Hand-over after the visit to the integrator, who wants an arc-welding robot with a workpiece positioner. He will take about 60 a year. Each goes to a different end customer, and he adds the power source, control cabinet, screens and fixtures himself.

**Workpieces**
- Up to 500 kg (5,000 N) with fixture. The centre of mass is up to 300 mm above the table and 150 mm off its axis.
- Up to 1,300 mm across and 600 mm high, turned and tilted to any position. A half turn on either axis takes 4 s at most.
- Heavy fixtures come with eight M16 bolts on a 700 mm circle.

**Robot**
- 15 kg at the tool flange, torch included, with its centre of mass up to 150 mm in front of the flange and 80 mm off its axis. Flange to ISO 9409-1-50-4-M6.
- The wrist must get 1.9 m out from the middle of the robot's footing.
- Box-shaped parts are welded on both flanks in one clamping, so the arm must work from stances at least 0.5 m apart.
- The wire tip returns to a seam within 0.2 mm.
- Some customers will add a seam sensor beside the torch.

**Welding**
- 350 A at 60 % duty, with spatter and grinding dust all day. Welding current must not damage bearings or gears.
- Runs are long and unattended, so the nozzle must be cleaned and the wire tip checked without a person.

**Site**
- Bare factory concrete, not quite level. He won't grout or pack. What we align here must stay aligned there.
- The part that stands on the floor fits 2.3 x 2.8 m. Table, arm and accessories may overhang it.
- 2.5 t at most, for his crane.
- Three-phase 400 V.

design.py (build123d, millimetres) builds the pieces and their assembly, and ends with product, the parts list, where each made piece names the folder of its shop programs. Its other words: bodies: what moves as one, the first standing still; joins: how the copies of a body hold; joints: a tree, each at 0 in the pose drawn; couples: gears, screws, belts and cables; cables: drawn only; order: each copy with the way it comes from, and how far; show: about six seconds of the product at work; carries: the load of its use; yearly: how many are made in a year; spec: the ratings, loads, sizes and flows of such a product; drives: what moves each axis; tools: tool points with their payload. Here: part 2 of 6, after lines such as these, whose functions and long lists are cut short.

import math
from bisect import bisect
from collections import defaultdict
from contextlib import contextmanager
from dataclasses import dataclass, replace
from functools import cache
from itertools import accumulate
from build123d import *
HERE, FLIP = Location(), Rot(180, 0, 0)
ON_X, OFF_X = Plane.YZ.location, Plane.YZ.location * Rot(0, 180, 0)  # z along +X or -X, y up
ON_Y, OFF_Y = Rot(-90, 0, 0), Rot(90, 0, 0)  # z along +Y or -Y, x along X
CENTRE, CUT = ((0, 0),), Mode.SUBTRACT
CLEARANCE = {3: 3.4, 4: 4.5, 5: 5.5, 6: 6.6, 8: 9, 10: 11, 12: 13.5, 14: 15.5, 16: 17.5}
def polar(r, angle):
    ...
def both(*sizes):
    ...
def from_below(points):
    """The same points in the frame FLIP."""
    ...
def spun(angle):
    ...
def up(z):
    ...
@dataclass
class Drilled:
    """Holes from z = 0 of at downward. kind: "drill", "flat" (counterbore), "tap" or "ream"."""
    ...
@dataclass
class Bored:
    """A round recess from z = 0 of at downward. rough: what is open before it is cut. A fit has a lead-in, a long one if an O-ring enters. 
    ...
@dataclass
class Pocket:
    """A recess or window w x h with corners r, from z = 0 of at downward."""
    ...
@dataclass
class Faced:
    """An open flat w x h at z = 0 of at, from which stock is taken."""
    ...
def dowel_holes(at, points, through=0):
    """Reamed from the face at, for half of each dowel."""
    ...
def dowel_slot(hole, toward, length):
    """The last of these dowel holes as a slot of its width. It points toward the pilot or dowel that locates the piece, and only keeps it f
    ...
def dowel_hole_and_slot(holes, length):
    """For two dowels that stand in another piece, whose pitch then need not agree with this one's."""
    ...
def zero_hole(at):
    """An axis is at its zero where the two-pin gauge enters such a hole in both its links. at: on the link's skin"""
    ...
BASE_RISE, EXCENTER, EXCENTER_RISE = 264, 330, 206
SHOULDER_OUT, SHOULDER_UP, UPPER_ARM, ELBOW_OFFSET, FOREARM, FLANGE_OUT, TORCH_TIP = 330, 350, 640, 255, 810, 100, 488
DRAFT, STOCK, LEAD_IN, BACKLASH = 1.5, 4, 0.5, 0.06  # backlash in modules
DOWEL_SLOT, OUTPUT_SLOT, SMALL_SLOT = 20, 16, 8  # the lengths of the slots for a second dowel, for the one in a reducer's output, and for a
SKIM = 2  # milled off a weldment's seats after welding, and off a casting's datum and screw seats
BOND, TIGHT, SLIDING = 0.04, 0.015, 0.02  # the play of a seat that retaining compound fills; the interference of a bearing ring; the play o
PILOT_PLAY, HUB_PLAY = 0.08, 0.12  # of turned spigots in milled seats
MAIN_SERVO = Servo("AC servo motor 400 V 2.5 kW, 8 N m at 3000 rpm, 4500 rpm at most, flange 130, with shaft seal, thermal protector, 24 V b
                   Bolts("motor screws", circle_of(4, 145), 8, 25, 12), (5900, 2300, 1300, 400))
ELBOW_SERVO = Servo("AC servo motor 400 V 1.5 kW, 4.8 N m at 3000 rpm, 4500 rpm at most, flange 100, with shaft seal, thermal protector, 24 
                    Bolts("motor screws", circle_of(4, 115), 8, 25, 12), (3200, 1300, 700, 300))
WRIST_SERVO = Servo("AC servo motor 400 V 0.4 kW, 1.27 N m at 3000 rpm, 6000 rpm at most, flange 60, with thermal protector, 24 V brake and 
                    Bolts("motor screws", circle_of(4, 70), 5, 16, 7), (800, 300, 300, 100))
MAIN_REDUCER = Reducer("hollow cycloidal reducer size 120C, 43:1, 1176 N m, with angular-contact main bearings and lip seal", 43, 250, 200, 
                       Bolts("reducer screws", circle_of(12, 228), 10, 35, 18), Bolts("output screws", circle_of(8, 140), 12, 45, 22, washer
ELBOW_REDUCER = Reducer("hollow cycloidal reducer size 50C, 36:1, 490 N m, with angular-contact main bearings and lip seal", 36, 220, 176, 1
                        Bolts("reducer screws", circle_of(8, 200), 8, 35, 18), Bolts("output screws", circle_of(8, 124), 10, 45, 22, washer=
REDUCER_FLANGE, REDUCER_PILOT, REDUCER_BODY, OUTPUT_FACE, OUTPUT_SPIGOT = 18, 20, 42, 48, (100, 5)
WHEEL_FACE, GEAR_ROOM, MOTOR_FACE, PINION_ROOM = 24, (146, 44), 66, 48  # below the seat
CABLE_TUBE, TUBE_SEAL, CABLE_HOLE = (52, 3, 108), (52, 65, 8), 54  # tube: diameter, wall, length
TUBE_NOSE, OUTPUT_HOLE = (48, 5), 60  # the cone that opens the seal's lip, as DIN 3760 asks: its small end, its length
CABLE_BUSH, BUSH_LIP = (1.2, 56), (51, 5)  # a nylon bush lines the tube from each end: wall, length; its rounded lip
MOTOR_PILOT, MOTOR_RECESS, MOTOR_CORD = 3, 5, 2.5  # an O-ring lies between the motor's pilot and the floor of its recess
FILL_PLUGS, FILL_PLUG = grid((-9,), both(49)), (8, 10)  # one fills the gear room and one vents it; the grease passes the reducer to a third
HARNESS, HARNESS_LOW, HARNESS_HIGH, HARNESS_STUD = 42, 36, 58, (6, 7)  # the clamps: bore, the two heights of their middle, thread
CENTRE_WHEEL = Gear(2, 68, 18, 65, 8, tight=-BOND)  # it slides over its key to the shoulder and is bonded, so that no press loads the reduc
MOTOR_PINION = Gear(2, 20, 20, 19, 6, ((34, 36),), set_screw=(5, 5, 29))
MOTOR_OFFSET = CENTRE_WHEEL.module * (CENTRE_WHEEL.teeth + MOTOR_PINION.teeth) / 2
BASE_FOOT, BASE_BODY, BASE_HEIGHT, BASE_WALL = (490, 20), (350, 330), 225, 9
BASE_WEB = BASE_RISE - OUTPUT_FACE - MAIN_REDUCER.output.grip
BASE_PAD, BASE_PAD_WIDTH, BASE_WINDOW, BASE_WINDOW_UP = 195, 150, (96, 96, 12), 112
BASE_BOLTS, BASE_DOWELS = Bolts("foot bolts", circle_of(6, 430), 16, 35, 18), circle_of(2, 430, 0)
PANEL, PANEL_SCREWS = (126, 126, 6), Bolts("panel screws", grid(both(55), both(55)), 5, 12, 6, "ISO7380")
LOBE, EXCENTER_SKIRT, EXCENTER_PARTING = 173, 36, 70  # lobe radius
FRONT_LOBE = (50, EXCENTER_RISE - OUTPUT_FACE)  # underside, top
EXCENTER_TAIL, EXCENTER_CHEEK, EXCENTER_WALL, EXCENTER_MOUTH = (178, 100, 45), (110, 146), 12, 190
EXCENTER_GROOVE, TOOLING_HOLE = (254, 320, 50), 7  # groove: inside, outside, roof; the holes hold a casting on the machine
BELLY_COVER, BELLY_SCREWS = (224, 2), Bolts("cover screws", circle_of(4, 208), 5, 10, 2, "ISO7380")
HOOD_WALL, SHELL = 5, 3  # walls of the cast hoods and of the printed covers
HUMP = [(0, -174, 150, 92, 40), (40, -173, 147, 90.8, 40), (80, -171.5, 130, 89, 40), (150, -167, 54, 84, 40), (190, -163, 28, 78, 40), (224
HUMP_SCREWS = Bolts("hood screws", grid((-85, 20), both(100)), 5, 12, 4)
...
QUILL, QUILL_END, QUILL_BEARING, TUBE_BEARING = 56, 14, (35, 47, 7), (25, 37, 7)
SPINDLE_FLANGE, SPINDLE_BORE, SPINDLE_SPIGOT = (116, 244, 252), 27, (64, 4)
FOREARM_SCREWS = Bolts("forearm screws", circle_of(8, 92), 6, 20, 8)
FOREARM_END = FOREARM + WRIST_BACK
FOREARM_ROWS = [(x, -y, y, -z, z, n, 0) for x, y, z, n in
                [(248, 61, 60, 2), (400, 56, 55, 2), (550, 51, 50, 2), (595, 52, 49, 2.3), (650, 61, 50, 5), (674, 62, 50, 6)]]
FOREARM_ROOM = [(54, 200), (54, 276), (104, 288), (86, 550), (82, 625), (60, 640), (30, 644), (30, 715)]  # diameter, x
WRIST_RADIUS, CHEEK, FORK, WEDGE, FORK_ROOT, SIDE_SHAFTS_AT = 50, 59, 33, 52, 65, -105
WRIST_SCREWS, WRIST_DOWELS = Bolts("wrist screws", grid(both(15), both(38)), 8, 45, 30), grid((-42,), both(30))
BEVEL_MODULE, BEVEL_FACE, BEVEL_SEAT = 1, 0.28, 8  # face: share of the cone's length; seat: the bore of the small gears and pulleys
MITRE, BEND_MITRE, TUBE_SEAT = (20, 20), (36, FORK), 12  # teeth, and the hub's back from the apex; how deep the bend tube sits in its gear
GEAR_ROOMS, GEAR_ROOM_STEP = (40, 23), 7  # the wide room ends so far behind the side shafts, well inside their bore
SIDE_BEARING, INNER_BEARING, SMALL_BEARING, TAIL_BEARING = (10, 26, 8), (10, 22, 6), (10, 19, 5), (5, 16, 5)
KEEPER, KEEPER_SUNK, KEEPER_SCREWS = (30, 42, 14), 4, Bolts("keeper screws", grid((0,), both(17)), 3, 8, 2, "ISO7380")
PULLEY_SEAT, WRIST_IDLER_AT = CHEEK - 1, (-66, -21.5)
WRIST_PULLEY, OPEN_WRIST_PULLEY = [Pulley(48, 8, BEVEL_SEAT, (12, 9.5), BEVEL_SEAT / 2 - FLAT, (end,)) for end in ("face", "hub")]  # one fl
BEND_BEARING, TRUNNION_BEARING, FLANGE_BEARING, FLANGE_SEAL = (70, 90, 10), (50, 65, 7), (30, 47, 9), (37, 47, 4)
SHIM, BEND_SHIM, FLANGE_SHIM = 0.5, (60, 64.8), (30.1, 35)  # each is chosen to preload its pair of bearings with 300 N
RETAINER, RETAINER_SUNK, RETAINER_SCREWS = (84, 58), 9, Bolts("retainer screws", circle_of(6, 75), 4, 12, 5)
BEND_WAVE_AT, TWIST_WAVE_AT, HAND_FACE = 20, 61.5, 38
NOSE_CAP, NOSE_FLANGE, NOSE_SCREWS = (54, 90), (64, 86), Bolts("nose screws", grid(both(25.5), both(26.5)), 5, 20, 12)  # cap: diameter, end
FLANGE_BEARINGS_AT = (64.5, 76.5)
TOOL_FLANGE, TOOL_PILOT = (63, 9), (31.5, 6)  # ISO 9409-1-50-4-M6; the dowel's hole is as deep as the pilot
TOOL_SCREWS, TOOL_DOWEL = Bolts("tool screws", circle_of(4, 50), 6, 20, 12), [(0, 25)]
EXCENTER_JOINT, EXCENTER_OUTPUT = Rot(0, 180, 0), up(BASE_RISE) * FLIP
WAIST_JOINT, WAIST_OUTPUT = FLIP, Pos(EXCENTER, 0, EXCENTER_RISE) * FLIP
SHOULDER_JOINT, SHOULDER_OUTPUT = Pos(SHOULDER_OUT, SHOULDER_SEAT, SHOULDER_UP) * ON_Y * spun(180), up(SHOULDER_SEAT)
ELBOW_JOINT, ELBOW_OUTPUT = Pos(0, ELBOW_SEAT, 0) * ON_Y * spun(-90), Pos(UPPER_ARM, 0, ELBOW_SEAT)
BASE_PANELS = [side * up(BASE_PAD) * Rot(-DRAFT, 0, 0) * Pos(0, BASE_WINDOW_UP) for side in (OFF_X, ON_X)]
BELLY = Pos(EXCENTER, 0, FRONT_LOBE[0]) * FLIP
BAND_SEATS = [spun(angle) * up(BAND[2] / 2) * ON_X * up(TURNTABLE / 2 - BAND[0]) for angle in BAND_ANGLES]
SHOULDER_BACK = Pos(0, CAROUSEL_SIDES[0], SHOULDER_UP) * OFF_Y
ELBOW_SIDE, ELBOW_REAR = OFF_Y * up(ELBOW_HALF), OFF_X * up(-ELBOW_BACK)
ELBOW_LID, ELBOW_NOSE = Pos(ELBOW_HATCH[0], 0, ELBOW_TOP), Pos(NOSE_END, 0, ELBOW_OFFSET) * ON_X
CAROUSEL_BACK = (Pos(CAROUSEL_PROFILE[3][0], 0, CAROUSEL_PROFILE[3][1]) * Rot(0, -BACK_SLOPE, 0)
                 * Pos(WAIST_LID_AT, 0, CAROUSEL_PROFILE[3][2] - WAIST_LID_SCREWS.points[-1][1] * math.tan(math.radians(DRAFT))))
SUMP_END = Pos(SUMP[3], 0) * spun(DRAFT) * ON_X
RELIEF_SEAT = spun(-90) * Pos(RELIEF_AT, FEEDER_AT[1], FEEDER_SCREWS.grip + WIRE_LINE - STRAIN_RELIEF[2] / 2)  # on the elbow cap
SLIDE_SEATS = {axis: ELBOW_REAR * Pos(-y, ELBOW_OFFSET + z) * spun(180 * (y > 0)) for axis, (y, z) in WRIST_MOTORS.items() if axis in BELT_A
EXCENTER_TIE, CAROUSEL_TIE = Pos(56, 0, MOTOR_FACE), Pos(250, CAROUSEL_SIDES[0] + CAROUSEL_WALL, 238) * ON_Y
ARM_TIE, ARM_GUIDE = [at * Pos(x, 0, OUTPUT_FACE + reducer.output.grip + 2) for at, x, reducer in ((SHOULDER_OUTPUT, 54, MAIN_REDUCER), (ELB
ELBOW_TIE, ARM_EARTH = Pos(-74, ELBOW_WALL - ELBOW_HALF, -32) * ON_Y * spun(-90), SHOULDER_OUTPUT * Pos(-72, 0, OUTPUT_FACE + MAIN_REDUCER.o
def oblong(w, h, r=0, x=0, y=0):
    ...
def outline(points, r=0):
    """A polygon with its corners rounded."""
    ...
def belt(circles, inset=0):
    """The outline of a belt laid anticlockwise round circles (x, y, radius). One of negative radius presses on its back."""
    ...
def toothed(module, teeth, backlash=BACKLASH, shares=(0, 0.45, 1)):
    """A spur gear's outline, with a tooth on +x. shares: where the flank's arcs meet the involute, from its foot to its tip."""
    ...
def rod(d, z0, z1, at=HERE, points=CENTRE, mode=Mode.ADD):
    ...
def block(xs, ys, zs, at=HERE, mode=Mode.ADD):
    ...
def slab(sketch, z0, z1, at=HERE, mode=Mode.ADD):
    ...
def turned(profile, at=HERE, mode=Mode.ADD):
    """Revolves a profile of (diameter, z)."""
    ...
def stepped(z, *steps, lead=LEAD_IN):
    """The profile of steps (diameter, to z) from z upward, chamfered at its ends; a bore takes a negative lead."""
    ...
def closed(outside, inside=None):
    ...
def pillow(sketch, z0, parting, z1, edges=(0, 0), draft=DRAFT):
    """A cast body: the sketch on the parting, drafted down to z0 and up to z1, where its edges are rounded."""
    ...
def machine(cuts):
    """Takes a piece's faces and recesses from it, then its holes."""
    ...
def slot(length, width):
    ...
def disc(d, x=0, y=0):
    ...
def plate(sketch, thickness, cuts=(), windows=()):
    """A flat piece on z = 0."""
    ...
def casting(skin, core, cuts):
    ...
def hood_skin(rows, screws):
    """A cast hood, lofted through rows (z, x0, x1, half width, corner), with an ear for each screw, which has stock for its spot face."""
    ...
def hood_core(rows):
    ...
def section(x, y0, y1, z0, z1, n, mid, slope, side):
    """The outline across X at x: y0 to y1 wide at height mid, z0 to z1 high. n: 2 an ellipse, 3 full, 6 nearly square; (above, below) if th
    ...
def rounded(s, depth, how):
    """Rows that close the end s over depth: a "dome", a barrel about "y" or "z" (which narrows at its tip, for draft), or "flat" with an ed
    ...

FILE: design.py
def even(rows):
    """Rows at even steps, on curves that pass through the given ones and never overshoot them: a loft through uneven sections bulges."""
    flat = [(*r[:5], *(r[5] if isinstance(r[5], tuple) else (r[5], r[5])), r[6]) for r in rows]
    steps = [math.hypot(b[0] - a[0], max(abs(v - u) for u, v in zip(a[1:5], b[1:5]))) for a, b in zip(flat, flat[1:])]
    rates = [[(v - u) / h for u, v in zip(a, b)] for a, b, h in zip(flat, flat[1:], steps)]
    slopes = [rates[0], *([2 * p * q / (p + q) if p * q > 0 else 0 for p, q in zip(a, b)] for a, b in zip(rates, rates[1:])), rates[-1]]
    out, count = [], min(max(round(sum(steps) / 15), 20), 40)
    for i in range(count):
        s, k = i * sum(steps) / (count - 1), 0
        while k < len(steps) - 1 and s > steps[k]:
            s, k = s - steps[k], k + 1
        t, h = s / steps[k], steps[k]
        r = [(1 + 2 * t) * (1 - t) ** 2 * a + t * (1 - t) ** 2 * h * p + t * t * (3 - 2 * t) * b + t * t * (t - 1) * h * q for a, b, p, q in zip(flat[k], flat[k + 1], slopes[k], slopes[k + 1])]
        out.append((*r[:5], (r[5], r[6]), r[7]))
    return out


def laid(rows, wall, start, end, past):
    rows = [(*r[:5], r[5] if len(r) > 5 else 2.5, r[6] if len(r) > 6 else (r[3] + r[4]) / 2) for r in rows]
    if wall:
        slope = lambda k, i: (rows[min(k + 1, len(rows) - 1)][i] - rows[max(k - 1, 0)][i]) / (rows[min(k + 1, len(rows) - 1)][0] - rows[max(k - 1, 0)][0])
        rows = [(r[0], *(r[i] + wall * math.hypot(1, slope(k, i)) * (1 if i % 2 else -1) for i in range(1, 5)), *r[5:]) for k, r in enumerate(rows)]
    for way, how in ((1, start), (-1, end)):
        first, rest = (rows[0], rows[1:]) if way > 0 else (rows[-1], rows[-2::-1])
        first = (first[0] + way * (wall if how else -past * bool(wall)), *first[1:])
        rows = ((rounded(first, way * max(how[0] - wall, 1), how[1]) if how else [first]) + rest)[::way]
    return even(rows)


def body(rows, wall=0.0, start=None, end=None, side=0, past=1.0, draft=1.5, at=Plane.XY):
    """A smooth solid along X through rows (x, y0, y1, z0, z1, n, mid); n and mid may be left off; mid = z0 (a flat bottom) is for solid bodies with square or dome ends only.
    start, end: (depth, "dome", "y", "z" or "flat") closes that end inside the first or last x, round or with an edge radius, and the next row lies further in than depth; None cuts it square and leaves it open.
    With wall: the room inside, which runs past an open end. side: 1 or -1 gives only what lies above or below mid; a room then reaches 1 past it, so that a half shell is the one less the other. at: where X, Y and Z lie."""
    rows = [(*r[:6], r[6] - side * bool(wall)) for r in laid(rows, wall, start, end, past)]
    near = [(rows[max(k - 1, 0)], rows[min(k + 1, len(rows) - 1)]) for k in range(len(rows))]
    steep = [min(math.hypot(1, max(abs(b[1] - a[1]), abs(b[2] - a[2])) / (b[0] - a[0])), 4) for a, b in near]
    return Solid.make_loft([at * section(*r, math.tan(math.radians(draft)) * s, side) for r, s in zip(rows, steep)])


# ------------------------------------------------------------------ The robot's castings and covers

CUTS = {}  # each piece's machined faces, recesses and holes


def housing_cuts(at, reducer, servo, skirt, cast=True):
    """A hollow joint's seats: reducer, gears and seal from one side, the motor from the other."""
    rough = lambda d: d - 3 * STOCK if cast else 0
    motor, step = at * Pos(MOTOR_OFFSET, 0, -MOTOR_FACE) * FLIP, REDUCER_PILOT + 1
    return [*([Bored("reducer recess", at * up(skirt), reducer.flange + 6, skirt, reducer.pilot - 4 * STOCK, cast=True)] if skirt else []),
            Bored("reducer pilot", at, reducer.pilot, step, rough(GEAR_ROOM[0] - STOCK), True, cast, o_ring=True),
            Bored("gear room", at * up(-step), GEAR_ROOM[0], GEAR_ROOM[1] - step, cast=cast),
            Bored("seal seat", at * up(-GEAR_ROOM[1]), TUBE_SEAL[1], TUBE_SEAL[2], 0, True),
            Bored("cable hole", at * up(-GEAR_ROOM[1] - TUBE_SEAL[2]), CABLE_HOLE, MOTOR_FACE - GEAR_ROOM[1] - TUBE_SEAL[2] + (STOCK + 1) * cast),
            *reducer.case.tapped(at),
            Bored("motor pilot", motor, servo.pilot, MOTOR_RECESS, 0, True),
            Bored("pinion room", motor * up(-MOTOR_RECESS), PINION_ROOM, MOTOR_FACE - REDUCER_PILOT - MOTOR_RECESS),
            *servo.bolts.tapped(motor),
            Drilled("fill and vent", at * up(-MOTOR_FACE - STOCK * cast) * FLIP, FILL_PLUGS, FILL_PLUG[0], MOTOR_FACE - GEAR_ROOM[1] + STOCK * cast, "tap")]


def tie_hole(at, wall=0):
    """The thread for a harness clamp that stands on at. One through a wall is tapped from behind."""
    return Drilled("harness clamp", at * up(-wall) * FLIP if wall else at, CENTRE, HARNESS_STUD[0], wall or HARNESS_STUD[1] + 2, "tap", bool(wall))


def output_cuts(at, reducer, sunk):
    """What a link needs to sit on a reducer's output."""
    face = at * up(OUTPUT_FACE)
    return [Bored("output pilot", face * FLIP, OUTPUT_SPIGOT[0], OUTPUT_SPIGOT[1] + 1, 0, True),
            Bored("cable hole", face * FLIP * up(-OUTPUT_SPIGOT[1] - 1), OUTPUT_HOLE, reducer.output.grip + sunk - OUTPUT_SPIGOT[1]),
            *reducer.output.clear(face, sunk), dowel_slot(dowel_holes(face * FLIP, from_below(reducer.dowel)), CENTRE[0], OUTPUT_SLOT),
            Drilled("way to the drain plug", face * FLIP, from_below(reducer.drain), CLEARANCE[10], reducer.output.grip + sunk)]


def cast_recess(at, reducer, skirt):
    """The reducer's recess as cast, with stock and draft."""
    outer, pilot, room = reducer.flange + 6 - 2 * STOCK, reducer.pilot - 2 * STOCK, GEAR_ROOM[0] - 2 * STOCK
    turned(closed([(room - 2, STOCK - GEAR_ROOM[1]), (room, STOCK - REDUCER_PILOT), (pilot - 2, STOCK - REDUCER_PILOT), (pilot, STOCK), (outer - 3, STOCK), (outer + 1, skirt + 2 * STOCK)]), at, CUT)


@cache
def robot_base_skin():
    foot, high = BASE_FOOT
    with BuildPart() as part:
        turned(closed([(foot + 1, -STOCK), (foot, high), (BASE_BODY[0], high), (BASE_BODY[1], BASE_HEIGHT)]))
        fillet([e for e in part.edges().filter_by(GeomType.CIRCLE) if e.center().Z > 0], 6)
        add(pillow(oblong(2 * BASE_PAD, BASE_PAD_WIDTH + 14, 14), 0, 0, BASE_WEB, (0, 10)))
    return part.part


@cache
def robot_base_core():
    with BuildPart() as part:
        turned(closed([(BASE_BODY[0] - 2 * BASE_WALL - 2, -50), (BASE_BODY[0] - 2 * BASE_WALL + 2, -STOCK), (BASE_BODY[1] - 2 * BASE_WALL + 3, BASE_WEB - 2)]))
        fillet(part.faces().sort_by(Axis.Z)[-1].edges(), 12)
        add(pillow(oblong(2 * (BASE_PAD - 17), BASE_PAD_WIDTH - 12, 12), 30, 30, BASE_WEB - 14, (0, 8)))
        for at in BASE_PANELS:
            slab(oblong(*BASE_WINDOW), -22, 0, at)
    return part.part


CUTS["Robot base"] = [Faced("foot", FLIP, BASE_FOOT[0] + 10, BASE_FOOT[0] + 10, STOCK), Faced("gate", OFF_X * up(BASE_FOOT[0] / 2 - 1), 80, 3 * BASE_FOOT[1], STOCK),
                      Bored("output face", up(BASE_HEIGHT), MAIN_REDUCER.flange + 6, BASE_HEIGHT - BASE_RISE + OUTPUT_FACE),
                      *output_cuts(EXCENTER_OUTPUT, MAIN_REDUCER, 3), *BASE_BOLTS.clear(HERE, 3), *[cut for at in BASE_PANELS for cut in PANEL_SCREWS.tapped(at)],
                      *dowel_hole_and_slot(dowel_holes(FLIP, from_below(BASE_DOWELS)), DOWEL_SLOT), zero_hole(up(BASE_HEIGHT - 18) * ON_Y * up(BASE_BODY[1] / 2 + 1))]


def make_robot_base():
    return casting(robot_base_skin(), robot_base_core(), CUTS["Robot base"])


@cache
def excenter_skin():
    (under, top), (tail, tail_half, corner), (inner, outer) = FRONT_LOBE, EXCENTER_TAIL, EXCENTER_CHEEK
    with BuildPart() as neck:
        add(pillow(oblong(EXCENTER, 2 * outer, 20, EXCENTER / 2), -60, EXCENTER_PARTING, 180))
        slab(outline([(30, -30), (150, -30), (216, under + 4), (300, under + 4), (300, top - 8), (205, top - 8), (55, MOTOR_FACE - 4), (30, MOTOR_FACE - 4)], 8), -200, 200, OFF_Y, Mode.INTERSECT)
        add(pillow(oblong(2 * EXCENTER, 2 * inner + 6, 20), EXCENTER_PARTING, 180, 180, (4, 0)), mode=CUT)
    with BuildPart() as part:
        add(pillow(disc(2 * LOBE + 4), -EXCENTER_SKIRT, EXCENTER_PARTING, EXCENTER_PARTING, (10, 0)))
        add(pillow(oblong(tail, 2 * tail_half, corner, -tail / 2), 10 - EXCENTER_SKIRT, EXCENTER_PARTING, EXCENTER_PARTING, (16, 0)))
        add(pillow(disc(2 * LOBE + 2, EXCENTER), under, EXCENTER_PARTING, top + STOCK, (18, 6)))
        add(neck.part)
        cast_recess(EXCENTER_JOINT, MAIN_REDUCER, EXCENTER_SKIRT)
        boss, skirt, roof = EXCENTER_GROOVE
        turned([(200, -50), (skirt + 4, -50), (skirt, roof - 6), (skirt - 12, roof), (boss + 14, roof), (boss + 2, roof - 6), (boss - 1, -STOCK), (200, -STOCK)], mode=CUT)
    return part.part


@cache
def excenter_core():
    under, top = FRONT_LOBE
    with BuildPart() as part:
        add(pillow(disc(2 * (LOBE - EXCENTER_WALL), EXCENTER), under + EXCENTER_WALL, 90, top - MAIN_REDUCER.output.grip - 2, (12, 12)))
        add(pillow(disc(EXCENTER_MOUTH, EXCENTER), under - 45, EXCENTER_PARTING, EXCENTER_PARTING))
    return part.part


CUTS["Excenter"] = [Faced("waist face", Pos(EXCENTER, 0, FRONT_LOBE[1]), 2 * LOBE + 10, 2 * LOBE + 10, STOCK + 2),
                    Pocket("motor and hood face", Pos(-24, 0, EXCENTER_PARTING + 4), 352, 2 * EXCENTER_CHEEK[0] - 2, 11, STOCK + 4),
                    Drilled("tooling holes", up(EXCENTER_PARTING), [polar(143, 0), polar(143, 148)], TOOLING_HOLE, 24),
                    Pocket("cable slot", Pos(170, 0, FRONT_LOBE[1]), 76, 64, 16, FRONT_LOBE[1] - EXCENTER_PARTING - 8),
                    *housing_cuts(EXCENTER_JOINT, MAIN_REDUCER, MAIN_SERVO, EXCENTER_SKIRT), *output_cuts(WAIST_OUTPUT, MAIN_REDUCER, 3),
                    *HUMP_SCREWS.tapped(up(MOTOR_FACE)), *BELLY_SCREWS.tapped(BELLY, EXCENTER_WALL), tie_hole(EXCENTER_TIE),
                    zero_hole(spun(135) * up(-15) * ON_Y * up(LOBE)), zero_hole(Pos(EXCENTER, 0, FRONT_LOBE[1] - 12) * OFF_Y * up(LOBE - 1))]


def make_excenter():
    return casting(excenter_skin(), excenter_core(), CUTS["Excenter"])


RELIEF_PAD = RELIEF_SEAT.position.Z - ELBOW_CAP[-1][0] + HOOD_WALL  # its thickness, with the wall
CUTS["Excenter hood"], CUTS["Shoulder cap"], CUTS["Elbow cap"] = [screws.clear(HERE, SKIM) for screws in (HUMP_SCREWS, SHOULDER_CAP_SCREWS, ELBOW_CAP_SCREWS)]
CUTS["Elbow cap"] += [Drilled("way to the feeder", GROMMET_AT * up(4), CENTRE, GROMMET[1], 14, "flat"), *RELIEF_SCREWS.tapped(RELIEF_SEAT, RELIEF_PAD)]


def excenter_hood_core():
    """With the window through which the cables go on to the waist."""
    with BuildPart() as part:
        slab(oblong(60, 60, 12, 0, 42), HUMP[1][2] - 30, HUMP[0][2] + 5, ON_X)
        add(hood_skin(HUMP, HUMP_SCREWS), mode=Mode.INTERSECT)
        add(hood_core(HUMP))
    return part.part


def make_excenter_hood():
    return casting(hood_skin(HUMP, HUMP_SCREWS), excenter_hood_core(), CUTS["Excenter hood"])


CUTS["Turntable"] = [*housing_cuts(WAIST_JOINT, MAIN_REDUCER, MAIN_SERVO, 0, cast=False),
                     *CAROUSEL_BOLTS.clear(up(MOTOR_FACE) * FLIP, MOTOR_FACE - CAROUSEL_BOLTS.grip), *[cut for at in BAND_SEATS for cut in BAND_SCREWS.tapped(at)],
                     *dowel_hole_and_slot(dowel_holes(up(MOTOR_FACE), CAROUSEL_DOWELS), DOWEL_SLOT), zero_hole(up(BAND[2] + 12) * OFF_Y * up(TURNTABLE / 2))]


def make_turntable():
    with BuildPart() as part:
        rod(TURNTABLE - 2 * BAND[0], 0, BAND[2])
        rod(TURNTABLE, BAND[2], MOTOR_FACE)
        machine(CUTS["Turntable"])
    return part.part


def carousel_body(inset, floor, fuller=0):
    """The carousel's drum and tower, parted on y = 0. fuller: how much less its far edge is rounded."""
    (far, near), (far_edge, near_edge) = CAROUSEL_SIDES, CAROUSEL_EDGES
    with BuildPart() as part:
        add(OFF_Y * pillow(belt(CAROUSEL_PROFILE, inset), inset - near, 0, -far - inset, (near_edge - inset, far_edge - inset - fuller)))
        slab(outline([(-200, -100), (200, -100), (200, floor + 4), (0, floor), (-200, floor + 4)]), -300, 400, ON_X, CUT)
    return part.part


@cache
def carousel_skin():
    sole = MOTOR_FACE - STOCK - 2
    with BuildPart() as foot:
        slab(outline([(-106, sole + 3), (-40, sole + 1.5), (-40, sole + 42), (-106, sole + 36)]), -140, 140, ON_X)
        rod(TURNTABLE - 6, 0, 200, mode=Mode.INTERSECT)
        slab(outline([(-132, -130), (132, -130), (136, -30), (-136, -30)]), 0, 200, mode=Mode.INTERSECT)
    with BuildPart() as datum:  # stock on the near side, which is faced with the reducer's seat
        add(OFF_Y * up(-CAROUSEL_SIDES[1]) * pillow(belt(CAROUSEL_PROFILE, CAROUSEL_EDGES[1] + STOCK), -SKIM, 1, 1, draft=20))
        block(both(300), both(200), (-100, sole + STOCK), mode=CUT)
    with BuildPart() as part:
        add(carousel_body(0, sole))
        add(foot.part)
        add(datum.part)
        cast_recess(SHOULDER_JOINT, MAIN_REDUCER, CAROUSEL_SIDES[1] - SHOULDER_SEAT)
    return part.part


@cache
def carousel_core():
    bulkhead = -MOTOR_FACE - STOCK
    with BuildPart() as part:
        add(carousel_body(CAROUSEL_WALL, MOTOR_FACE + CAROUSEL_FLOOR))
        turned(closed([(150, bulkhead), (176, -42), (250, -32), (274, -8), (278, 60)]), SHOULDER_JOINT, CUT)
        add(SHOULDER_JOINT * pillow(oblong(140, 140, 16, MOTOR_OFFSET), bulkhead, -38, -38), mode=CUT)
        rod(PINION_ROOM + 20, bulkhead, 0, SHOULDER_JOINT * Pos(MOTOR_OFFSET, 0), mode=CUT)
        x, w, h, r = CAROUSEL_MOUTH
        add(OFF_Y * pillow(oblong(w, 110, r + 2, x, 75), -h / 2, 0, h / 2, (r - 12, r - 12)))
        x, w, h, r = SHOULDER_MOUTH
        add(SHOULDER_BACK * pillow(oblong(w, h, r, x), -30, -30, 45))
        add(OFF_Y * pillow(outline(CAROUSEL_WINDOW, 9), -CAROUSEL_SIDES[1] - 30, -85, -85))
        add(slab(oblong(*WAIST_MOUTH, MOTOR_OFFSET), 280, SHOULDER_UP + DRUM, mode=Mode.PRIVATE) & carousel_skin())
    return part.part


CUTS["Carousel"] = [Faced("near side", Pos(153, CAROUSEL_SIDES[1], 286) * ON_Y, 690, 460, SKIM), Faced("sole", Pos(20, 0, MOTOR_FACE) * FLIP, 440, 280, STOCK + 3),
                    Pocket("motor face", SHOULDER_JOINT * Pos(MOTOR_OFFSET, 0, -MOTOR_FACE - STOCK) * FLIP, 136, 136, 11, STOCK),
                    *housing_cuts(SHOULDER_JOINT, MAIN_REDUCER, MAIN_SERVO, CAROUSEL_SIDES[1] - SHOULDER_SEAT),
                    Drilled("tooling holes", OFF_Y * up(-CAROUSEL_SIDES[0]), [(-105, 188), (-16, 194), (-14, 245), (-60, 212)], TOOLING_HOLE, CAROUSEL_WALL + 1),
                    *CAROUSEL_BOLTS.tapped(up(MOTOR_FACE) * FLIP), *SHOULDER_CAP_SCREWS.tapped(SHOULDER_BACK, CAROUSEL_WALL + 1),
                    *WAIST_LID_SCREWS.tapped(CAROUSEL_BACK * up(0.5), CAROUSEL_WALL + 1), tie_hole(CAROUSEL_TIE, CAROUSEL_WALL),
                    dowel_holes(up(MOTOR_FACE) * FLIP, from_below(CAROUSEL_DOWELS)), zero_hole(Pos(SHOULDER_OUT, SHOULDER_SEAT, SHOULDER_UP) * ON_X * up(DRUM - 1))]


def make_carousel():
    return casting(carousel_skin(), carousel_core(), CUTS["Carousel"])


def make_waist_lid():
    length, far, near, thick = WAIST_LID
    with BuildPart() as part:
        add(CAROUSEL_BACK.inverse() * carousel_body(-thick, MOTOR_FACE))
        slab(between(both(length / 2), (far, near), 10), -40, 20, mode=Mode.INTERSECT)
        add(CAROUSEL_BACK.inverse() * carousel_body(0, MOTOR_FACE, 2), mode=CUT)
        machine(WAIST_LID_SCREWS.clear(HERE, 3) + [Drilled("lid screws", HERE, WAIST_LID_SCREWS.points, CLEARANCE[WAIST_LID_SCREWS.d], 1)])
    return part.part


def make_shoulder_cap():
    return casting(hood_skin(SHOULDER_CAP, SHOULDER_CAP_SCREWS), hood_core(SHOULDER_CAP), CUTS["Shoulder cap"])


@cache
def arm_body(wall=0):
    return body(ARM_ROWS, wall, **ARM_ENDS)


def above(seat, step, far, depth=0):
    """All that lies above a cover's slanted seat, from its drafted step to far."""
    normal, origin = Plane(seat).z_dir, seat.position
    z = lambda x: origin.Z - depth - (x - origin.X) * normal.X / normal.Z
    with BuildPart() as part:
        slab(outline([(step, z(step)), (far, z(far)), (far, 330), (step - math.copysign(4, far), 330)]), -200, 200, OFF_Y)
    return part.part

def cut_cover_seats(depth):
    """The facet at the shoulder and the step under the dome, depth below their faces."""
    add([above(ARM_FACET, FACET_STEP + depth, -200, depth), above(DOME_SEAT, DOME_STEP - depth, 800, depth)], mode=CUT)


@cache
def upper_arm_skin():
    with BuildPart() as part:
        add(arm_body())
        turned(closed([(ARM_BOSS - 2, OUTPUT_FACE - STOCK), (ARM_BOSS, ARM_PARTING - ELBOW_SEAT), (ARM_BOSS - 50, ARM_PARTING - ELBOW_SEAT + 10)]), ELBOW_OUTPUT)
        cut_cover_seats(0)
        w, h, r = ARM_PAD_SIZE
        add(ARM_PAD * pillow(oblong(w + 6, h + 6, r), -12, -12, 0, (0, 2), 14))
        add(ARM_PAD * pillow(oblong(w - 22, h - 22, r), -2, 1, 1, draft=20), mode=CUT)
    return part.part


@cache
def upper_arm_core():
    with BuildPart() as part:
        add(arm_body(ARM_WALL))
        cut_cover_seats(14)
        block((DOME_STEP - 14, 800), both(200), (100, 200), mode=CUT)
        turned(closed([(ARM_BOSS + 50, 0), (ARM_BOSS + 24, OUTPUT_FACE + MAIN_REDUCER.output.grip + 2)]), SHOULDER_OUTPUT, CUT)
        turned(closed([(ARM_MOUTH, SHOULDER_SEAT + OUTPUT_FACE + MAIN_REDUCER.output.grip + 2), (ARM_MOUTH - 7, 280)]))
        turned(closed([(ARM_MOUTH - 12, ELBOW_SEAT + OUTPUT_FACE + ELBOW_REDUCER.output.grip + 2), (ARM_MOUTH - 18, 240)]), Pos(UPPER_ARM, 0, 0))
        add(pillow(oblong(90, 76, 12, DOME_STEP + 5), 136, 136, 200, (0, 10)))
    return part.part


CUTS["Upper arm"] = [Bored("elbow face", ELBOW_OUTPUT * up(OUTPUT_FACE - STOCK - 2) * FLIP, ARM_BOSS + 4, STOCK + 2),
                     Bored("shoulder face", SHOULDER_OUTPUT * up(OUTPUT_FACE - 20) * FLIP, ARM_RECESS, 20),
                     Bored("relief over the reducer screws", up(ARM_ROWS[0][3] - SKIM) * FLIP, MAIN_REDUCER.flange, 2 * SKIM, ARM_RECESS),
                     *output_cuts(SHOULDER_OUTPUT, MAIN_REDUCER, 3), *output_cuts(ELBOW_OUTPUT, ELBOW_REDUCER, 3),
                     Drilled("tooling holes", up(ARM_ROWS[0][3]) * FLIP, [(at.position.X, 0) for at in ARM_PLUGS], TOOLING_HOLE, ARM_WALL + 2),
                     *DOME_SCREWS.tapped(DOME_SEAT), *FACET_SCREWS.tapped(ARM_FACET, 15), tie_hole(ARM_TIE), tie_hole(ARM_GUIDE), *ARM_EARTH_SCREW.tapped(ARM_EARTH),
                     zero_hole(up(ARM_PARTING + 10) * ON_Y * up(ARM_ROWS[1][2] - 1)), zero_hole(Pos(UPPER_ARM, 0, ARM_PARTING - 8) * ON_Y * up(ARM_BOSS / 2)),
                     *[cut for at in ARM_PLUGS for cut in (Drilled("plug seat", at * up(6), CENTRE, PLUG[1] + 2, 6, "flat", False), Drilled("plug hole", at * up(4), CENTRE, PLUG[0], 16))]]


def make_upper_arm():
    return casting(upper_arm_skin(), upper_arm_core(), CUTS["Upper arm"])


def make_elbow_dome():
    with BuildPart() as room:
        add(arm_body(SHELL))
        for x, y in DOME_SCREWS.points:
            slab(oblong(16, 60, 7, x, y + math.copysign(22, y)), -5, 80, DOME_SEAT, CUT)
    with BuildPart() as part:
        add(arm_body())
        add(above(DOME_SEAT, DOME_STEP + 1, 800), mode=Mode.INTERSECT)
        add(room.part, mode=CUT)
        machine(DOME_SCREWS.clear(DOME_SEAT, 50))
    return part.part


def make_arm_cover():
    with BuildPart() as part:
        add(pillow(belt(FACET_COVER), 0, 0, FACET_CROWN, (0, 12), 20))
        add(pillow(disc(ARM_MOUTH + 8), 0, 0, FACET_CROWN - SHELL, (0, 8)), mode=CUT)
        machine(FACET_SCREWS.clear(HERE, FACET_CROWN - FACET_SCREWS.grip))
    return part.part


def cut_drafted_end(x, far):
    """Takes off all from x to far, and leaves draft to both sides of y = 0."""
    edge = x - math.copysign(100 * math.tan(math.radians(DRAFT)), far)
    slab(outline([(far, -100), (edge, -100), (x, 0), (edge, 100), (far, 100)]), -200, 400, mode=CUT)


def elbow_body(inset, back, stock=0):
    """The gear case behind the nose, parted on y = 0."""
    with BuildPart() as part:
        add(OFF_Y * pillow(belt(ELBOW_PROFILE, inset), inset - ELBOW_HALF, 0, ELBOW_HALF - inset + stock, (ELBOW_EDGE - inset,) * 2))
        cut_drafted_end(back, -200)
    return part.part


def sump_body(inset):
    """The lobe under the nose, in which leaked grease gathers; its flat underside runs out to the parting."""
    y, z, d, end = SUMP
    end -= SUMP_WALL if inset else 0
    with BuildPart() as part:
        slab(belt([(0, z - 2, d / 2), (y, z, d / 2), (12, ELBOW_OFFSET - 20, d / 2), (-6, ELBOW_OFFSET - 20, d / 2)], inset), 40 + inset, end + 0.5, ON_X)
        fillet(part.faces().sort_by(Axis.X)[-1].edges(), 18 - inset)
        cut_drafted_end(end, 400)
    return part.part


@cache
def elbow_housing_skin():
    with BuildPart() as part:
        add(elbow_body(0, ELBOW_BACK - STOCK - 1, 2.5))
        turned(closed([(NOSE[0] - 26, 22), (NOSE[0], 44), (NOSE[1], NOSE_END + STOCK + 2)]), up(ELBOW_OFFSET) * ON_X)
        cut_drafted_end(NOSE_END + STOCK + 1, 400)
        add(sump_body(0))
        turned(closed([(ELBOW_RING[0] + 2, 55), (ELBOW_RING[0], ELBOW_RING[1])]), ON_Y)
        cast_recess(ELBOW_JOINT, ELBOW_REDUCER, ELBOW_RING[1] - ELBOW_SEAT)
    return part.part


@cache
def elbow_housing_core():
    bulkhead, seat, cored = -MOTOR_FACE - STOCK, NOSE_END - SLEEVE_PILOT[1], SLEEVE_PILOT[0] - 2 * STOCK
    with BuildPart() as part:
        add(elbow_body(ELBOW_WALL, ELBOW_BACK + 20))
        block((-200, 100), both(100), (ELBOW_TOP - 9, 400), mode=CUT)
        add(sump_body(ELBOW_WALL))
        rod(NOSE[1] - 2, seat - 14, NOSE_END, up(ELBOW_OFFSET) * ON_X, mode=CUT)
        turned([(0, 20), (116, 20), (NOSE[0] - 18, 52), (NOSE[1] - 14, seat - 30), (SLEEVE + 6, seat - 4), (SLEEVE + 6, seat + 1), (cored, seat + 4), (cored, NOSE_END + 50), (0, NOSE_END + 52)], up(ELBOW_OFFSET) * ON_X)
        turned(closed([(150, bulkhead), (172, -42), (222, -32), (243, -8), (246, 60)]), ELBOW_JOINT, CUT)
        add(ELBOW_JOINT * pillow(oblong(110, 110, 12, MOTOR_OFFSET), bulkhead, -38, -38), mode=CUT)
        rod(PINION_ROOM + 20, bulkhead, -10, ELBOW_JOINT * Pos(MOTOR_OFFSET, 0), mode=CUT)
        z, w, h, r = ELBOW_MOUTH
        add(OFF_Y * pillow(oblong(100, h + 2, r + 2, ELBOW_BACK - 5, z), -w / 2, 0, w / 2, (r - 4, r - 4)))
        z, w, h, r = ELBOW_SIDE_MOUTH
        add(ELBOW_SIDE * pillow(oblong(w, h, r, 0, z), -15, -15, 40))
        add(slab(oblong(*ELBOW_HATCH[1:]), -12, 10, ELBOW_LID, Mode.PRIVATE) & elbow_housing_skin())
    return part.part


CUTS["Elbow housing"] = [Faced("rear face", ELBOW_REAR * Pos(0, 150), 2 * ELBOW_HALF + 10, 380, STOCK + 2),
                         Faced("nose", ELBOW_NOSE, NOSE[0], NOSE[0], STOCK + 2),
                         Faced("far side", ELBOW_SIDE * Pos(0, 100), 260, 460, 3), Pocket("hatch seat", ELBOW_LID * Pos(-16, 90, 15) * ON_Y, 172, 30, 11, 180),
                         Pocket("motor face", ELBOW_JOINT * Pos(MOTOR_OFFSET, 0, -MOTOR_FACE - STOCK) * FLIP, 112, 112, 11, STOCK),
                         tie_hole(ELBOW_TIE, ELBOW_WALL),
                         *housing_cuts(ELBOW_JOINT, ELBOW_REDUCER, ELBOW_SERVO, ELBOW_RING[1] - ELBOW_SEAT),
                         Bored("sleeve pilot", ELBOW_NOSE, *SLEEVE_PILOT, SLEEVE_PILOT[0] - 2.5 * STOCK, True),
                         *SLEEVE_SCREWS.tapped(ELBOW_NOSE), *HATCH_SCREWS.tapped(ELBOW_LID, 11), *MOTOR_PLATE_SCREWS.tapped(ELBOW_REAR), *HOOD_SCREWS.tapped(ELBOW_REAR),
                         *[cut for at in SLIDE_SEATS.values() for cut in SLIDE_SCREWS.tapped(at)], Drilled("plate dowels", ELBOW_REAR, MOTOR_PLATE_DOWELS, 6, 9, "ream", False),
                         *ELBOW_CAP_SCREWS.tapped(ELBOW_SIDE * spun(90), ELBOW_WALL), *FEEDER_PLATE_SCREWS.tapped(ELBOW_SIDE, ELBOW_WALL),
                         Drilled("grease plugs", SUMP_END, GREASE_PLUGS, 12, SUMP_WALL + 1, "tap"),
                         zero_hole(Pos(0, ELBOW_RING[1] - 12, 0) * ON_X * up(ELBOW_RING[0] / 2 + 1)), zero_hole(Pos(NOSE_END - 12, 0, ELBOW_OFFSET) * OFF_Y * up(NOSE[1] / 2 + 1))]


def make_elbow_housing():
    return casting(elbow_housing_skin(), elbow_housing_core(), CUTS["Elbow housing"])


def elbow_cap_skin():
    with BuildPart() as part:
        add(hood_skin(ELBOW_CAP, ELBOW_CAP_SCREWS))
        add(RELIEF_SEAT * pillow(oblong(STRAIN_RELIEF[0] + 4, STRAIN_RELIEF[1] + 4, 6), 2 - RELIEF_PAD, 2 - RELIEF_PAD, 0, draft=8))
    return part.part


def make_elbow_cap():
    return casting(elbow_cap_skin(), hood_core(ELBOW_CAP), CUTS["Elbow cap"])


def make_motor_hood():
    w, h, depth = HOOD
    with BuildPart() as room:
        slab(oblong(w - 2 * SHELL, h - 2 * SHELL, HOOD_EDGE - SHELL, 0, HOOD_MIDDLE), 0, depth - SHELL)
        fillet(room.faces().sort_by(Axis.Z)[-1].edges(), 5)
        for x, y in HOOD_SCREWS.points:
            slab(oblong(24, 18, 7, x + math.copysign(4, x), y), 0, depth, mode=CUT)
    with BuildPart() as part:
        slab(oblong(w, h, HOOD_EDGE, 0, HOOD_MIDDLE), 0, depth)
        fillet(part.faces().sort_by(Axis.Z)[-1].edges(), 8)
        add(room.part, mode=CUT)
        slab(motor_plate_outline(0.5), 0, MOTOR_PLATE[2], mode=CUT)
        for x, y in HOOD_SCREWS.points:
            slab(oblong(20, 11, 5, x + math.copysign(5, x), y), HOOD_SCREWS.grip, depth, mode=CUT)
        machine(HOOD_SCREWS.clear(HERE))
    return part.part


@cache
def forearm_skin():
    (x0, *_), (x1, *_) = FOREARM_ROWS[0], FOREARM_ROWS[-1]
    with BuildPart() as part:
        add(body(FOREARM_ROWS))
        slab(outline([(x0 + 0.2, 0), (x0 + 1.8, -70), (x1 - 1.8, -70), (x1 - 0.2, 0), (x1 - 1.8, 70), (x0 + 1.8, 70)]), -80, 80, OFF_Y, Mode.INTERSECT)
    return part.part


@cache
def forearm_core():
    with BuildPart() as part:
        turned([(0, FOREARM_ROOM[0][1] - 2), *FOREARM_ROOM, (0, FOREARM_ROOM[-1][1] + 2)], ON_X)
    return part.part


FOREARM_ROOT, FOREARM_TIP = OFF_X * up(-SPINDLE_FLANGE[2]), ON_X * up(FOREARM_END)
CUTS["Forearm"] = [Faced("root", FOREARM_ROOT, 130, 130, STOCK), Faced("wrist face", FOREARM_TIP, 130, 110, STOCK),
                   Bored("spindle pilot", FOREARM_ROOT, SPINDLE_SPIGOT[0], SPINDLE_SPIGOT[1] + 1, 52, True), *FOREARM_SCREWS.tapped(FOREARM_ROOT),
                   Bored("tube bearing seat", FOREARM_TIP, TUBE_BEARING[1] - TIGHT, TUBE_BEARING[2], 28, True), *WRIST_SCREWS.tapped(FOREARM_TIP),
                   Drilled("dowels", FOREARM_TIP, WRIST_DOWELS, 6, 9, "ream", False), zero_hole(Pos(SPINDLE_FLANGE[2] + 12, 0) * OFF_Y * up(FOREARM_ROWS[0][2]))]


def make_forearm():
    return casting(forearm_skin(), forearm_core(), CUTS["Forearm"])


# ------------------------------------------------------------------ Gears, shafts and wrist but for the wrist's outside

PROFILES = {}  # turned pieces: outside and bore as (diameter, z), from below


def key_top(d, key):
    """How far a square key's back stands from the axis of its shaft."""
    return d / 2 + 0.4 * key


def add_key(d, key, z0, z1):
    block((key_top(d, key) - key, key_top(d, key)), both(key / 2), (z0, z1))


def driving_flat(d, z0, z1, depth=FLAT):
    return Faced("driving flat", up((z0 + z1) / 2) * ON_X * up(d / 2 - depth), d, z1 - z0, depth)


def lathe_piece(name):
    with BuildPart() as part:
        turned(closed(*PROFILES[name]))
        machine(CUTS.get(name, ()))
    return part.part


def gear_blank(gear):
    return stepped(0, (gear.tip, gear.width), *gear.hubs, lead=0.2), stepped(0, (gear.bore - gear.tight, gear.length), lead=-LEAD_IN)


def set_screw_hole(gear):
    thread, _, z = gear.set_screw
    return Drilled("set screw", up(z) * ON_X * up(gear.hubs[0][0] / 2), CENTRE, thread, (gear.hubs[0][0] - gear.bore) / 2 + 1, "tap")


def spur_gear(gear):
    with BuildPart() as part:
        slab(toothed(gear.module, gear.teeth), 0, gear.width)
        for d, z in gear.hubs:
            rod(d, gear.width, z)
        turned(closed(gear_blank(gear)[1]), mode=CUT)
        block((0, key_top(gear.bore, gear.key) + 0.2), both(gear.key / 2), (0, gear.length), mode=CUT)
        machine([set_screw_hole(gear)] if gear.set_screw else [])
    return part.part


def make_centre_wheel():
    return spur_gear(CENTRE_WHEEL)


def make_motor_pinion():
    return spur_gear(MOTOR_PINION)


CUTS["Motor pinion"] = [set_screw_hole(MOTOR_PINION)]
PROFILES["Cable tube"] = ([(TUBE_NOSE[0], 0), (CABLE_TUBE[0], TUBE_NOSE[1]), *stepped(0, CABLE_TUBE[::2])[2:]],
                          stepped(0, (CABLE_TUBE[0] - 2 * CABLE_TUBE[1], CABLE_TUBE[2]), lead=-0.3))


def make_cable_tube():
    return lathe_piece("Cable tube")


def make_cable_bush():
    (wall, length), (lip, high), outside = CABLE_BUSH, BUSH_LIP, CABLE_TUBE[0] - 2 * CABLE_TUBE[1] - 0.2
    bore = outside - 2 * wall
    with BuildPart() as part:
        turned([(bore, -length), (outside, -length), (outside, 0), (lip, 0), (lip, high), (bore, high)])
        fillet(part.edges().filter_by(GeomType.CIRCLE).group_by(Axis.Z)[-1].sort_by(SortBy.RADIUS)[0], 3.5)
    return part.part


# Motor plate and slides lie on the elbow housing's rear face, where x runs against the housing's y.
TWIST_MOTOR_SEAT = Pos(0, ELBOW_OFFSET, MOTOR_PLATE[2])
CUTS["Motor plate"] = [Bored("motor pilot", TWIST_MOTOR_SEAT, WRIST_SERVO.pilot, MOTOR_PLATE[2], 0, True), *WRIST_SERVO.bolts.tapped(TWIST_MOTOR_SEAT, MOTOR_PLATE[2]),
                       *MOTOR_PLATE_SCREWS.clear(HERE), *dowel_hole_and_slot(Drilled("dowels", up(MOTOR_PLATE[2]), MOTOR_PLATE_DOWELS, 6, MOTOR_PLATE[2], "ream"), SMALL_SLOT),
                       Drilled("hood screws", up(MOTOR_PLATE[2]), HOOD_SCREWS.points[1::2], CLEARANCE[5], MOTOR_PLATE[2])]
CUTS["Motor slide"] = SLIDE_MOTOR_SCREWS.tapped(up(MOTOR_SLIDE[2]), MOTOR_SLIDE[2])


def motor_plate_outline(play=0):
    return oblong(MOTOR_PLATE[0] + 2 * play, MOTOR_PLATE[1] + 2 * play, HOOD_EDGE - SHELL, 0, MOTOR_PLATE_MIDDLE)


def make_motor_plate():
    return plate(motor_plate_outline(), MOTOR_PLATE[2], CUTS["Motor plate"])


def make_motor_slide():
    wide = CLEARANCE[SLIDE_SCREWS.d]
    slots = [Pos(x, y) * spun(90) * slot(wide + 2 * SLIDE_TRAVEL, wide) for x, y in SLIDE_SCREWS.points]
    return plate(between(*MOTOR_SLIDE[:2], 3), MOTOR_SLIDE[2], CUTS["Motor slide"], [disc(WRIST_SERVO.pilot + 0.3), *slots])


def shaft_profile(z, *steps):
    return stepped(z, *steps), None


def bush_profile(z, outside, bore):
    return stepped(z, *outside), stepped(z, *bore, lead=-LEAD_IN)


# The roll unit: z along the forearm, from the elbow's axis.
ROLL_SPLINE = [SPINDLE_TAIL - z for z in ROLL_WAVE.ring[:0:-1]]
ROLL_TAIL_END, ROLL_BEARING_END, SLEEVE_END = ROLL_TAIL_AT + ROLL_TAIL_BEARING[2], ROLL_BEARING_AT + ROLL_BEARING[2], NOSE_END + SLEEVE_FLANGE[1]
SPINDLE_THREAD, SPINDLE_END = (ROLL_TAIL_AT - LOCKNUT[2] - 2, ROLL_TAIL_AT + 1), SPINDLE_FLANGE[2] + SPINDLE_SPIGOT[1]
QUILL_FLANGE, QUILL_BEARING_AT = ROLL_SPLINE[1] - ROLL_WAVE.case.grip, ROLL_SPLINE[0] + 1 - QUILL_BEARING[2]
PROFILES["Roll spindle"] = bush_profile(SPINDLE_TAIL - ROLL_WAVE.boss[2] + 0.5,
                                        [(ROLL_WAVE.boss[1] - 0.02, SPINDLE_TAIL), (LOCKNUT[0] - 3, SPINDLE_THREAD[0]), (ROLL_TAIL_BEARING[0], ROLL_TAIL_END + ROLL_SHIM[2]), (ROLL_BEARING[0] - 1, ROLL_BEARING_AT),
                                         (ROLL_BEARING[0] + TIGHT, ROLL_BEARING_END), (ROLL_SEAL[0], SPINDLE_FLANGE[1]), SPINDLE_FLANGE[::2], (SPINDLE_SPIGOT[0] - 0.04, SPINDLE_END)],
                                        [(SPINDLE_BORE, SPINDLE_END - TUBE_BEARING[2] - 1), (TUBE_BEARING[1] - 4, SPINDLE_END - TUBE_BEARING[2]), (TUBE_BEARING[1] - TIGHT, SPINDLE_END)])
CUTS["Roll spindle"] = [*ROLL_WAVE.output.tapped(up(SPINDLE_TAIL) * FLIP), *FOREARM_SCREWS.clear(up(SPINDLE_FLANGE[1]))]
PROFILES["Roll sleeve"] = bush_profile(ROLL_SPLINE[1] - SPLINE_LAP, [(SLEEVE, NOSE_END - SLEEVE_PILOT[1]), (SLEEVE_PILOT[0] - PILOT_PLAY, NOSE_END), (SLEEVE_FLANGE[0], SLEEVE_END)],
                                       [(ROLL_WAVE.ring[0], ROLL_SPLINE[1]), (ROLL_WAVE.cup + 6, ROLL_TAIL_AT), (ROLL_TAIL_BEARING[1] - TIGHT, ROLL_TAIL_END), (ROLL_TAIL_BEARING[1] - 6, ROLL_TAIL_END + 6),
                                        (ROLL_BEARING[1] - 7, ROLL_BEARING_AT), (ROLL_BEARING[1] - TIGHT, SLEEVE_END)])
CUTS["Roll sleeve"] = [*SLEEVE_SCREWS.clear(up(NOSE_END)), *ROLL_WAVE.case.tapped(up(ROLL_SPLINE[1]) * FLIP)]
PROFILES["Roll quill"] = bush_profile(QUILL_END, [(QUILL, QUILL_FLANGE), (SLEEVE, ROLL_SPLINE[0] + SPLINE_LAP)],
                                      [(QUILL_BEARING[1] - TIGHT, QUILL_END + QUILL_BEARING[2]), (QUILL_BEARING[1] - 4, QUILL_BEARING_AT), (QUILL_BEARING[1] - TIGHT, ROLL_SPLINE[0]),
                                       (ROLL_WAVE.ring[0], ROLL_SPLINE[0] + SPLINE_LAP)])
CUTS["Roll quill"] = [Drilled(ROLL_WAVE.case.name, up(ROLL_SPLINE[0]), ROLL_WAVE.case.points, CLEARANCE[ROLL_WAVE.case.d], ROLL_SPLINE[0] - QUILL_FLANGE)]


def make_roll_spindle():
    return lathe_piece("Roll spindle")


def make_roll_sleeve():
    return lathe_piece("Roll sleeve")


def make_roll_quill():
    return lathe_piece("Roll quill")


# The three long shafts are ground to slide through their bearings, and chamfered.
APEX = FOREARM + SIDE_SHAFTS_AT
LONG_SHAFTS = {"Roll tube": (*ROLL_TUBE, BELT_AT["roll"] + TUBE_BEARING[2] + 1, ROLL_SPLINE[1]),  # diameter, wall, from z, to z
               "Bend tube": (*BEND_TUBE, BELT_AT["bend"] + BEND_PULLEY.width - BEND_PULLEY.hub[1], FOREARM_END + TUBE_SEAT),
               "Twist shaft": (TWIST_SHAFT, 0, COUPLING_AT + COUPLING[1] / 2, APEX + MITRE[1] + STEADY_BEARING[2])}
for name, flats in (("Roll tube", (14, 12)), ("Bend tube", (8, TUBE_SEAT - 1)), ("Twist shaft", (COUPLING[1], MITRE[1]))):
    d, wall, z0, z1 = LONG_SHAFTS[name]
    PROFILES[name] = stepped(z0, (d - BOND, z1), lead=0.4), [(d - 2 * wall, z0), (d - 2 * wall, z1)] if wall else None
    CUTS[name] = [driving_flat(d, *span, TUBE_FLAT if wall else FLAT) for span in ((z0 - 1, z0 + flats[0]), (z1 - flats[1], z1 + 1))]


def make_roll_tube():
    return lathe_piece("Roll tube")


def make_bend_tube():
    return lathe_piece("Bend tube")


def make_twist_shaft():
    return lathe_piece("Twist shaft")


# The wrist's short shafts: z from the wrist's middle plane, or from the bend axis.
# Only their bearings' inner rings are tight, on k5 journals. One outer ring of each shaft is located, and the other can slide.
JOURNAL, TAIL_JOURNAL, COLLAR, GEAR_SEAT = SIDE_BEARING[0] + 0.002, TAIL_BEARING[0] + 0.002, 13, BEVEL_SEAT - BOND
KEEPER_AT, PULLEY_END = CHEEK - KEEPER_SUNK, PULLEY_SEAT + WRIST_PULLEY.hub[1]

BEND_SPLINE, TWIST_SPLINE = [BEND_WAVE_AT + z for z in BEND_WAVE.ring[1:]], [TWIST_WAVE_AT - z for z in TWIST_WAVE.ring[:0:-1]]
BEND_HUB_END, TWIST_KEEPER_AT = BEND_WAVE_AT + BEND_WAVE.output.grip, TWIST_SPLINE[0] - KEEPER_SUNK
PULLEY_FLAT = driving_flat(BEVEL_SEAT, PULLEY_SEAT + 1, PULLEY_END + 1)
for name, (teeth, back) in (("Side shaft", BEND_MITRE), ("Cross shaft", MITRE)):
    toe = 0.42 * BEVEL_MODULE * teeth
    PROFILES[name] = shaft_profile(toe, (GEAR_SEAT, back), (JOURNAL, back + INNER_BEARING[2]), (COLLAR, KEEPER_AT - SIDE_BEARING[2]), (JOURNAL, PULLEY_SEAT), (GEAR_SEAT, PULLEY_END))
    CUTS[name] = [driving_flat(BEVEL_SEAT, toe - 1, back - 1), PULLEY_FLAT]
PROFILES["Bend wave shaft"] = shaft_profile(BEND_HUB_END - SMALL_BEARING[2], (JOURNAL, BEND_HUB_END), (COLLAR, BEND_HUB_END + 2), (COLLAR + 3, BEND_SPLINE[0]),
                                            (BEND_WAVE.shaft[0] - BOND, PULLEY_SEAT - SMALL_BEARING[2]), (JOURNAL, PULLEY_SEAT), (GEAR_SEAT, PULLEY_END))
CUTS["Bend wave shaft"] = [driving_flat(BEND_WAVE.shaft[0], BEND_SPLINE[0] + 1, BEND_SPLINE[1]), PULLEY_FLAT]
PROFILES["Twist wave shaft"] = shaft_profile(-MITRE[1] - TAIL_BEARING[2], (TAIL_JOURNAL, -MITRE[1]), (GEAR_SEAT, -6), (BEVEL_SEAT + 1.5, 14), (COLLAR, TWIST_KEEPER_AT - SIDE_BEARING[2]),
                                             (JOURNAL, TWIST_SPLINE[0] + 1), (GEAR_SEAT, TWIST_SPLINE[1] + 1))
CUTS["Twist wave shaft"] = [driving_flat(BEVEL_SEAT, -MITRE[1] - 1, -6.5), driving_flat(BEVEL_SEAT, TWIST_SPLINE[0] + 2, TWIST_SPLINE[1] + 2)]
PROFILES["Bend hub"] = bush_profile(BEND_WAVE_AT - 3, [(BEND_WAVE.boss[1] - 0.02, BEND_WAVE_AT + BEND_WAVE.boss[2]), (BEND_WAVE.boss[0], BEND_HUB_END)],
                                    [(SMALL_BEARING[1] - 4, BEND_HUB_END - SMALL_BEARING[2]), (SMALL_BEARING[1] + SLIDING, BEND_HUB_END)])
CUTS["Bend hub"] = [Drilled(BEND_WAVE.output.name, up(BEND_HUB_END), BEND_WAVE.output.points, CLEARANCE[BEND_WAVE.output.d], BEND_WAVE.output.grip - BEND_WAVE.boss[2])]
RETAINER_AT, RETAINER_END = CHEEK - RETAINER_SUNK, CHEEK - RETAINER_SUNK + RETAINER_SCREWS.grip
PROFILES["Bend retainer"] = bush_profile(FORK + TRUNNION_BEARING[2] + SHIM, [(TRUNNION_BEARING[1] - 0.1, RETAINER_AT), (RETAINER[0], RETAINER_END)], [(RETAINER[1], RETAINER_END)])
CUTS["Bend retainer"] = RETAINER_SCREWS.clear(up(RETAINER_AT))
FLANGE_BACK, FLANGE_TAIL = FLANGE_OUT - TOOL_FLANGE[1], FLANGE_BEARINGS_AT[0] - SHIM
FLANGE_SPIGOT = TWIST_WAVE_AT - TWIST_WAVE.boss[2]
PROFILES["Flange shaft"] = (stepped(FLANGE_SPIGOT, (TWIST_WAVE.boss[1] - 0.02, FLANGE_TAIL), (FLANGE_BEARING[0] + 0.01, FLANGE_BEARINGS_AT[1] + FLANGE_BEARING[2]), (FLANGE_SEAL[0], FLANGE_BACK), (TOOL_FLANGE[0], FLANGE_OUT)),
                            [(0, FLANGE_SPIGOT), (0, FLANGE_OUT - TOOL_PILOT[1]), (TOOL_PILOT[0], FLANGE_OUT - TOOL_PILOT[1]), (TOOL_PILOT[0], FLANGE_OUT - LEAD_IN), (TOOL_PILOT[0] + 2 * LEAD_IN, FLANGE_OUT)])
CUTS["Flange shaft"] = [*TOOL_SCREWS.tapped(up(FLANGE_OUT), TOOL_FLANGE[1]), Drilled("dowel", up(FLANGE_OUT), TOOL_DOWEL, 6, TOOL_PILOT[1], "ream", False), *TWIST_WAVE.output.tapped(up(FLANGE_TAIL) * FLIP)]
CUTS["Flange washer"] = [Drilled(TWIST_WAVE.output.name, up(FLANGE_TAIL - TWIST_WAVE_AT), TWIST_WAVE.output.points, 5.3, FLANGE_TAIL - TWIST_WAVE_AT)]


def make_side_shaft():
    return lathe_piece("Side shaft")


def make_cross_shaft():
    return lathe_piece("Cross shaft")


def make_bend_wave_shaft():
    return lathe_piece("Bend wave shaft")


def make_twist_wave_shaft():
    return lathe_piece("Twist wave shaft")


def make_bend_hub():
    return lathe_piece("Bend hub")


def make_bend_retainer():
    return lathe_piece("Bend retainer")


def make_flange_shaft():
    return lathe_piece("Flange shaft")


def make_flange_washer():
    return plate(disc(FLANGE_SHIM[1]), FLANGE_TAIL - TWIST_WAVE_AT, CUTS["Flange washer"], [disc(TWIST_WAVE.boss[1] + 0.3)])


def keeper_cuts(at):
    """The seat of a short shaft's locating bearing, under its keeper, in the face at."""
    floor = at * up(-KEEPER_SUNK)
    return [Pocket("keeper recess", at, KEEPER[0] + 1, KEEPER[1] + 1, KEEPER[2], KEEPER_SUNK), Bored("locating bearing seat", floor, SIDE_BEARING[1] + SLIDING, SIDE_BEARING[2], 0, True), *KEEPER_SCREWS.tapped(floor)]


# The bend body is a drum with both its journals, turned about z, the bend axis; the flange's axis is its x.
HAND_HALF, HAND_FRONT, TWIST_FLOOR = FORK - 1, ON_X * up(HAND_FACE) * spun(90), ON_X * up(TWIST_SPLINE[0]) * spun(90)
PROFILES["Bend body"] = (stepped(-KEEPER_AT, (TRUNNION_BEARING[0] - 1, -FORK - TRUNNION_BEARING[2]), (TRUNNION_BEARING[0] + TIGHT, -FORK), (TRUNNION_BEARING[0] + 4, -HAND_HALF), (2 * WRIST_RADIUS, HAND_HALF),
                                 (BEND_BEARING[0] + 6, FORK), (BEND_BEARING[0] + TIGHT, FORK + BEND_BEARING[2])),
                         stepped(-KEEPER_AT, (SIDE_BEARING[1] + SLIDING, SIDE_BEARING[2] - KEEPER_AT), (INNER_BEARING[1] + SLIDING, -5), (0, BEND_WAVE_AT - 4), (BEND_WAVE.boss[1], BEND_WAVE_AT),
                                 (BEND_WAVE.cup + 3, FORK + BEND_BEARING[2]), lead=-LEAD_IN))
CUTS["Bend body"] = [Faced("nose face", HAND_FRONT, 2 * FORK, 2 * FORK + 4, WRIST_RADIUS - HAND_FACE), Bored("spline seat", HAND_FRONT, TWIST_WAVE.ring[0], HAND_FACE - TWIST_SPLINE[0], 0, True),
                     *keeper_cuts(TWIST_FLOOR), Drilled("gear room", ON_X * up(TWIST_KEEPER_AT - SIDE_BEARING[2]), CENTRE, GEAR_ROOMS[1], TWIST_KEEPER_AT - SIDE_BEARING[2] + MITRE[1], "flat", False),
                     Drilled("tail bearing seat", ON_X * up(-MITRE[1]), CENTRE, TAIL_BEARING[1] + SLIDING, TAIL_BEARING[2] + 1, "ream", False),
                     *TWIST_WAVE.case.tapped(TWIST_FLOOR), *NOSE_SCREWS.tapped(HAND_FRONT), *KEEPER_SCREWS.tapped(up(-KEEPER_AT) * FLIP),
                     Drilled(BEND_WAVE.output.name, up(BEND_WAVE_AT), [(x, y) for x, y in BEND_WAVE.output.points if abs(y) > abs(x)], BEND_WAVE.output.d, 10, "tap", False),
                     Drilled(BEND_WAVE.output.name, up(BEND_WAVE_AT), [(x, y) for x, y in BEND_WAVE.output.points if abs(y) < abs(x)], BEND_WAVE.output.d, 12, "tap"),  # these end in the gear room
                     zero_hole(up(8 - FORK) * OFF_Y * up(WRIST_RADIUS))]  # it also zeroes the twist, against the tool flange's dowel
NOSE_NECK = HAND_FACE + NOSE_SCREWS.grip
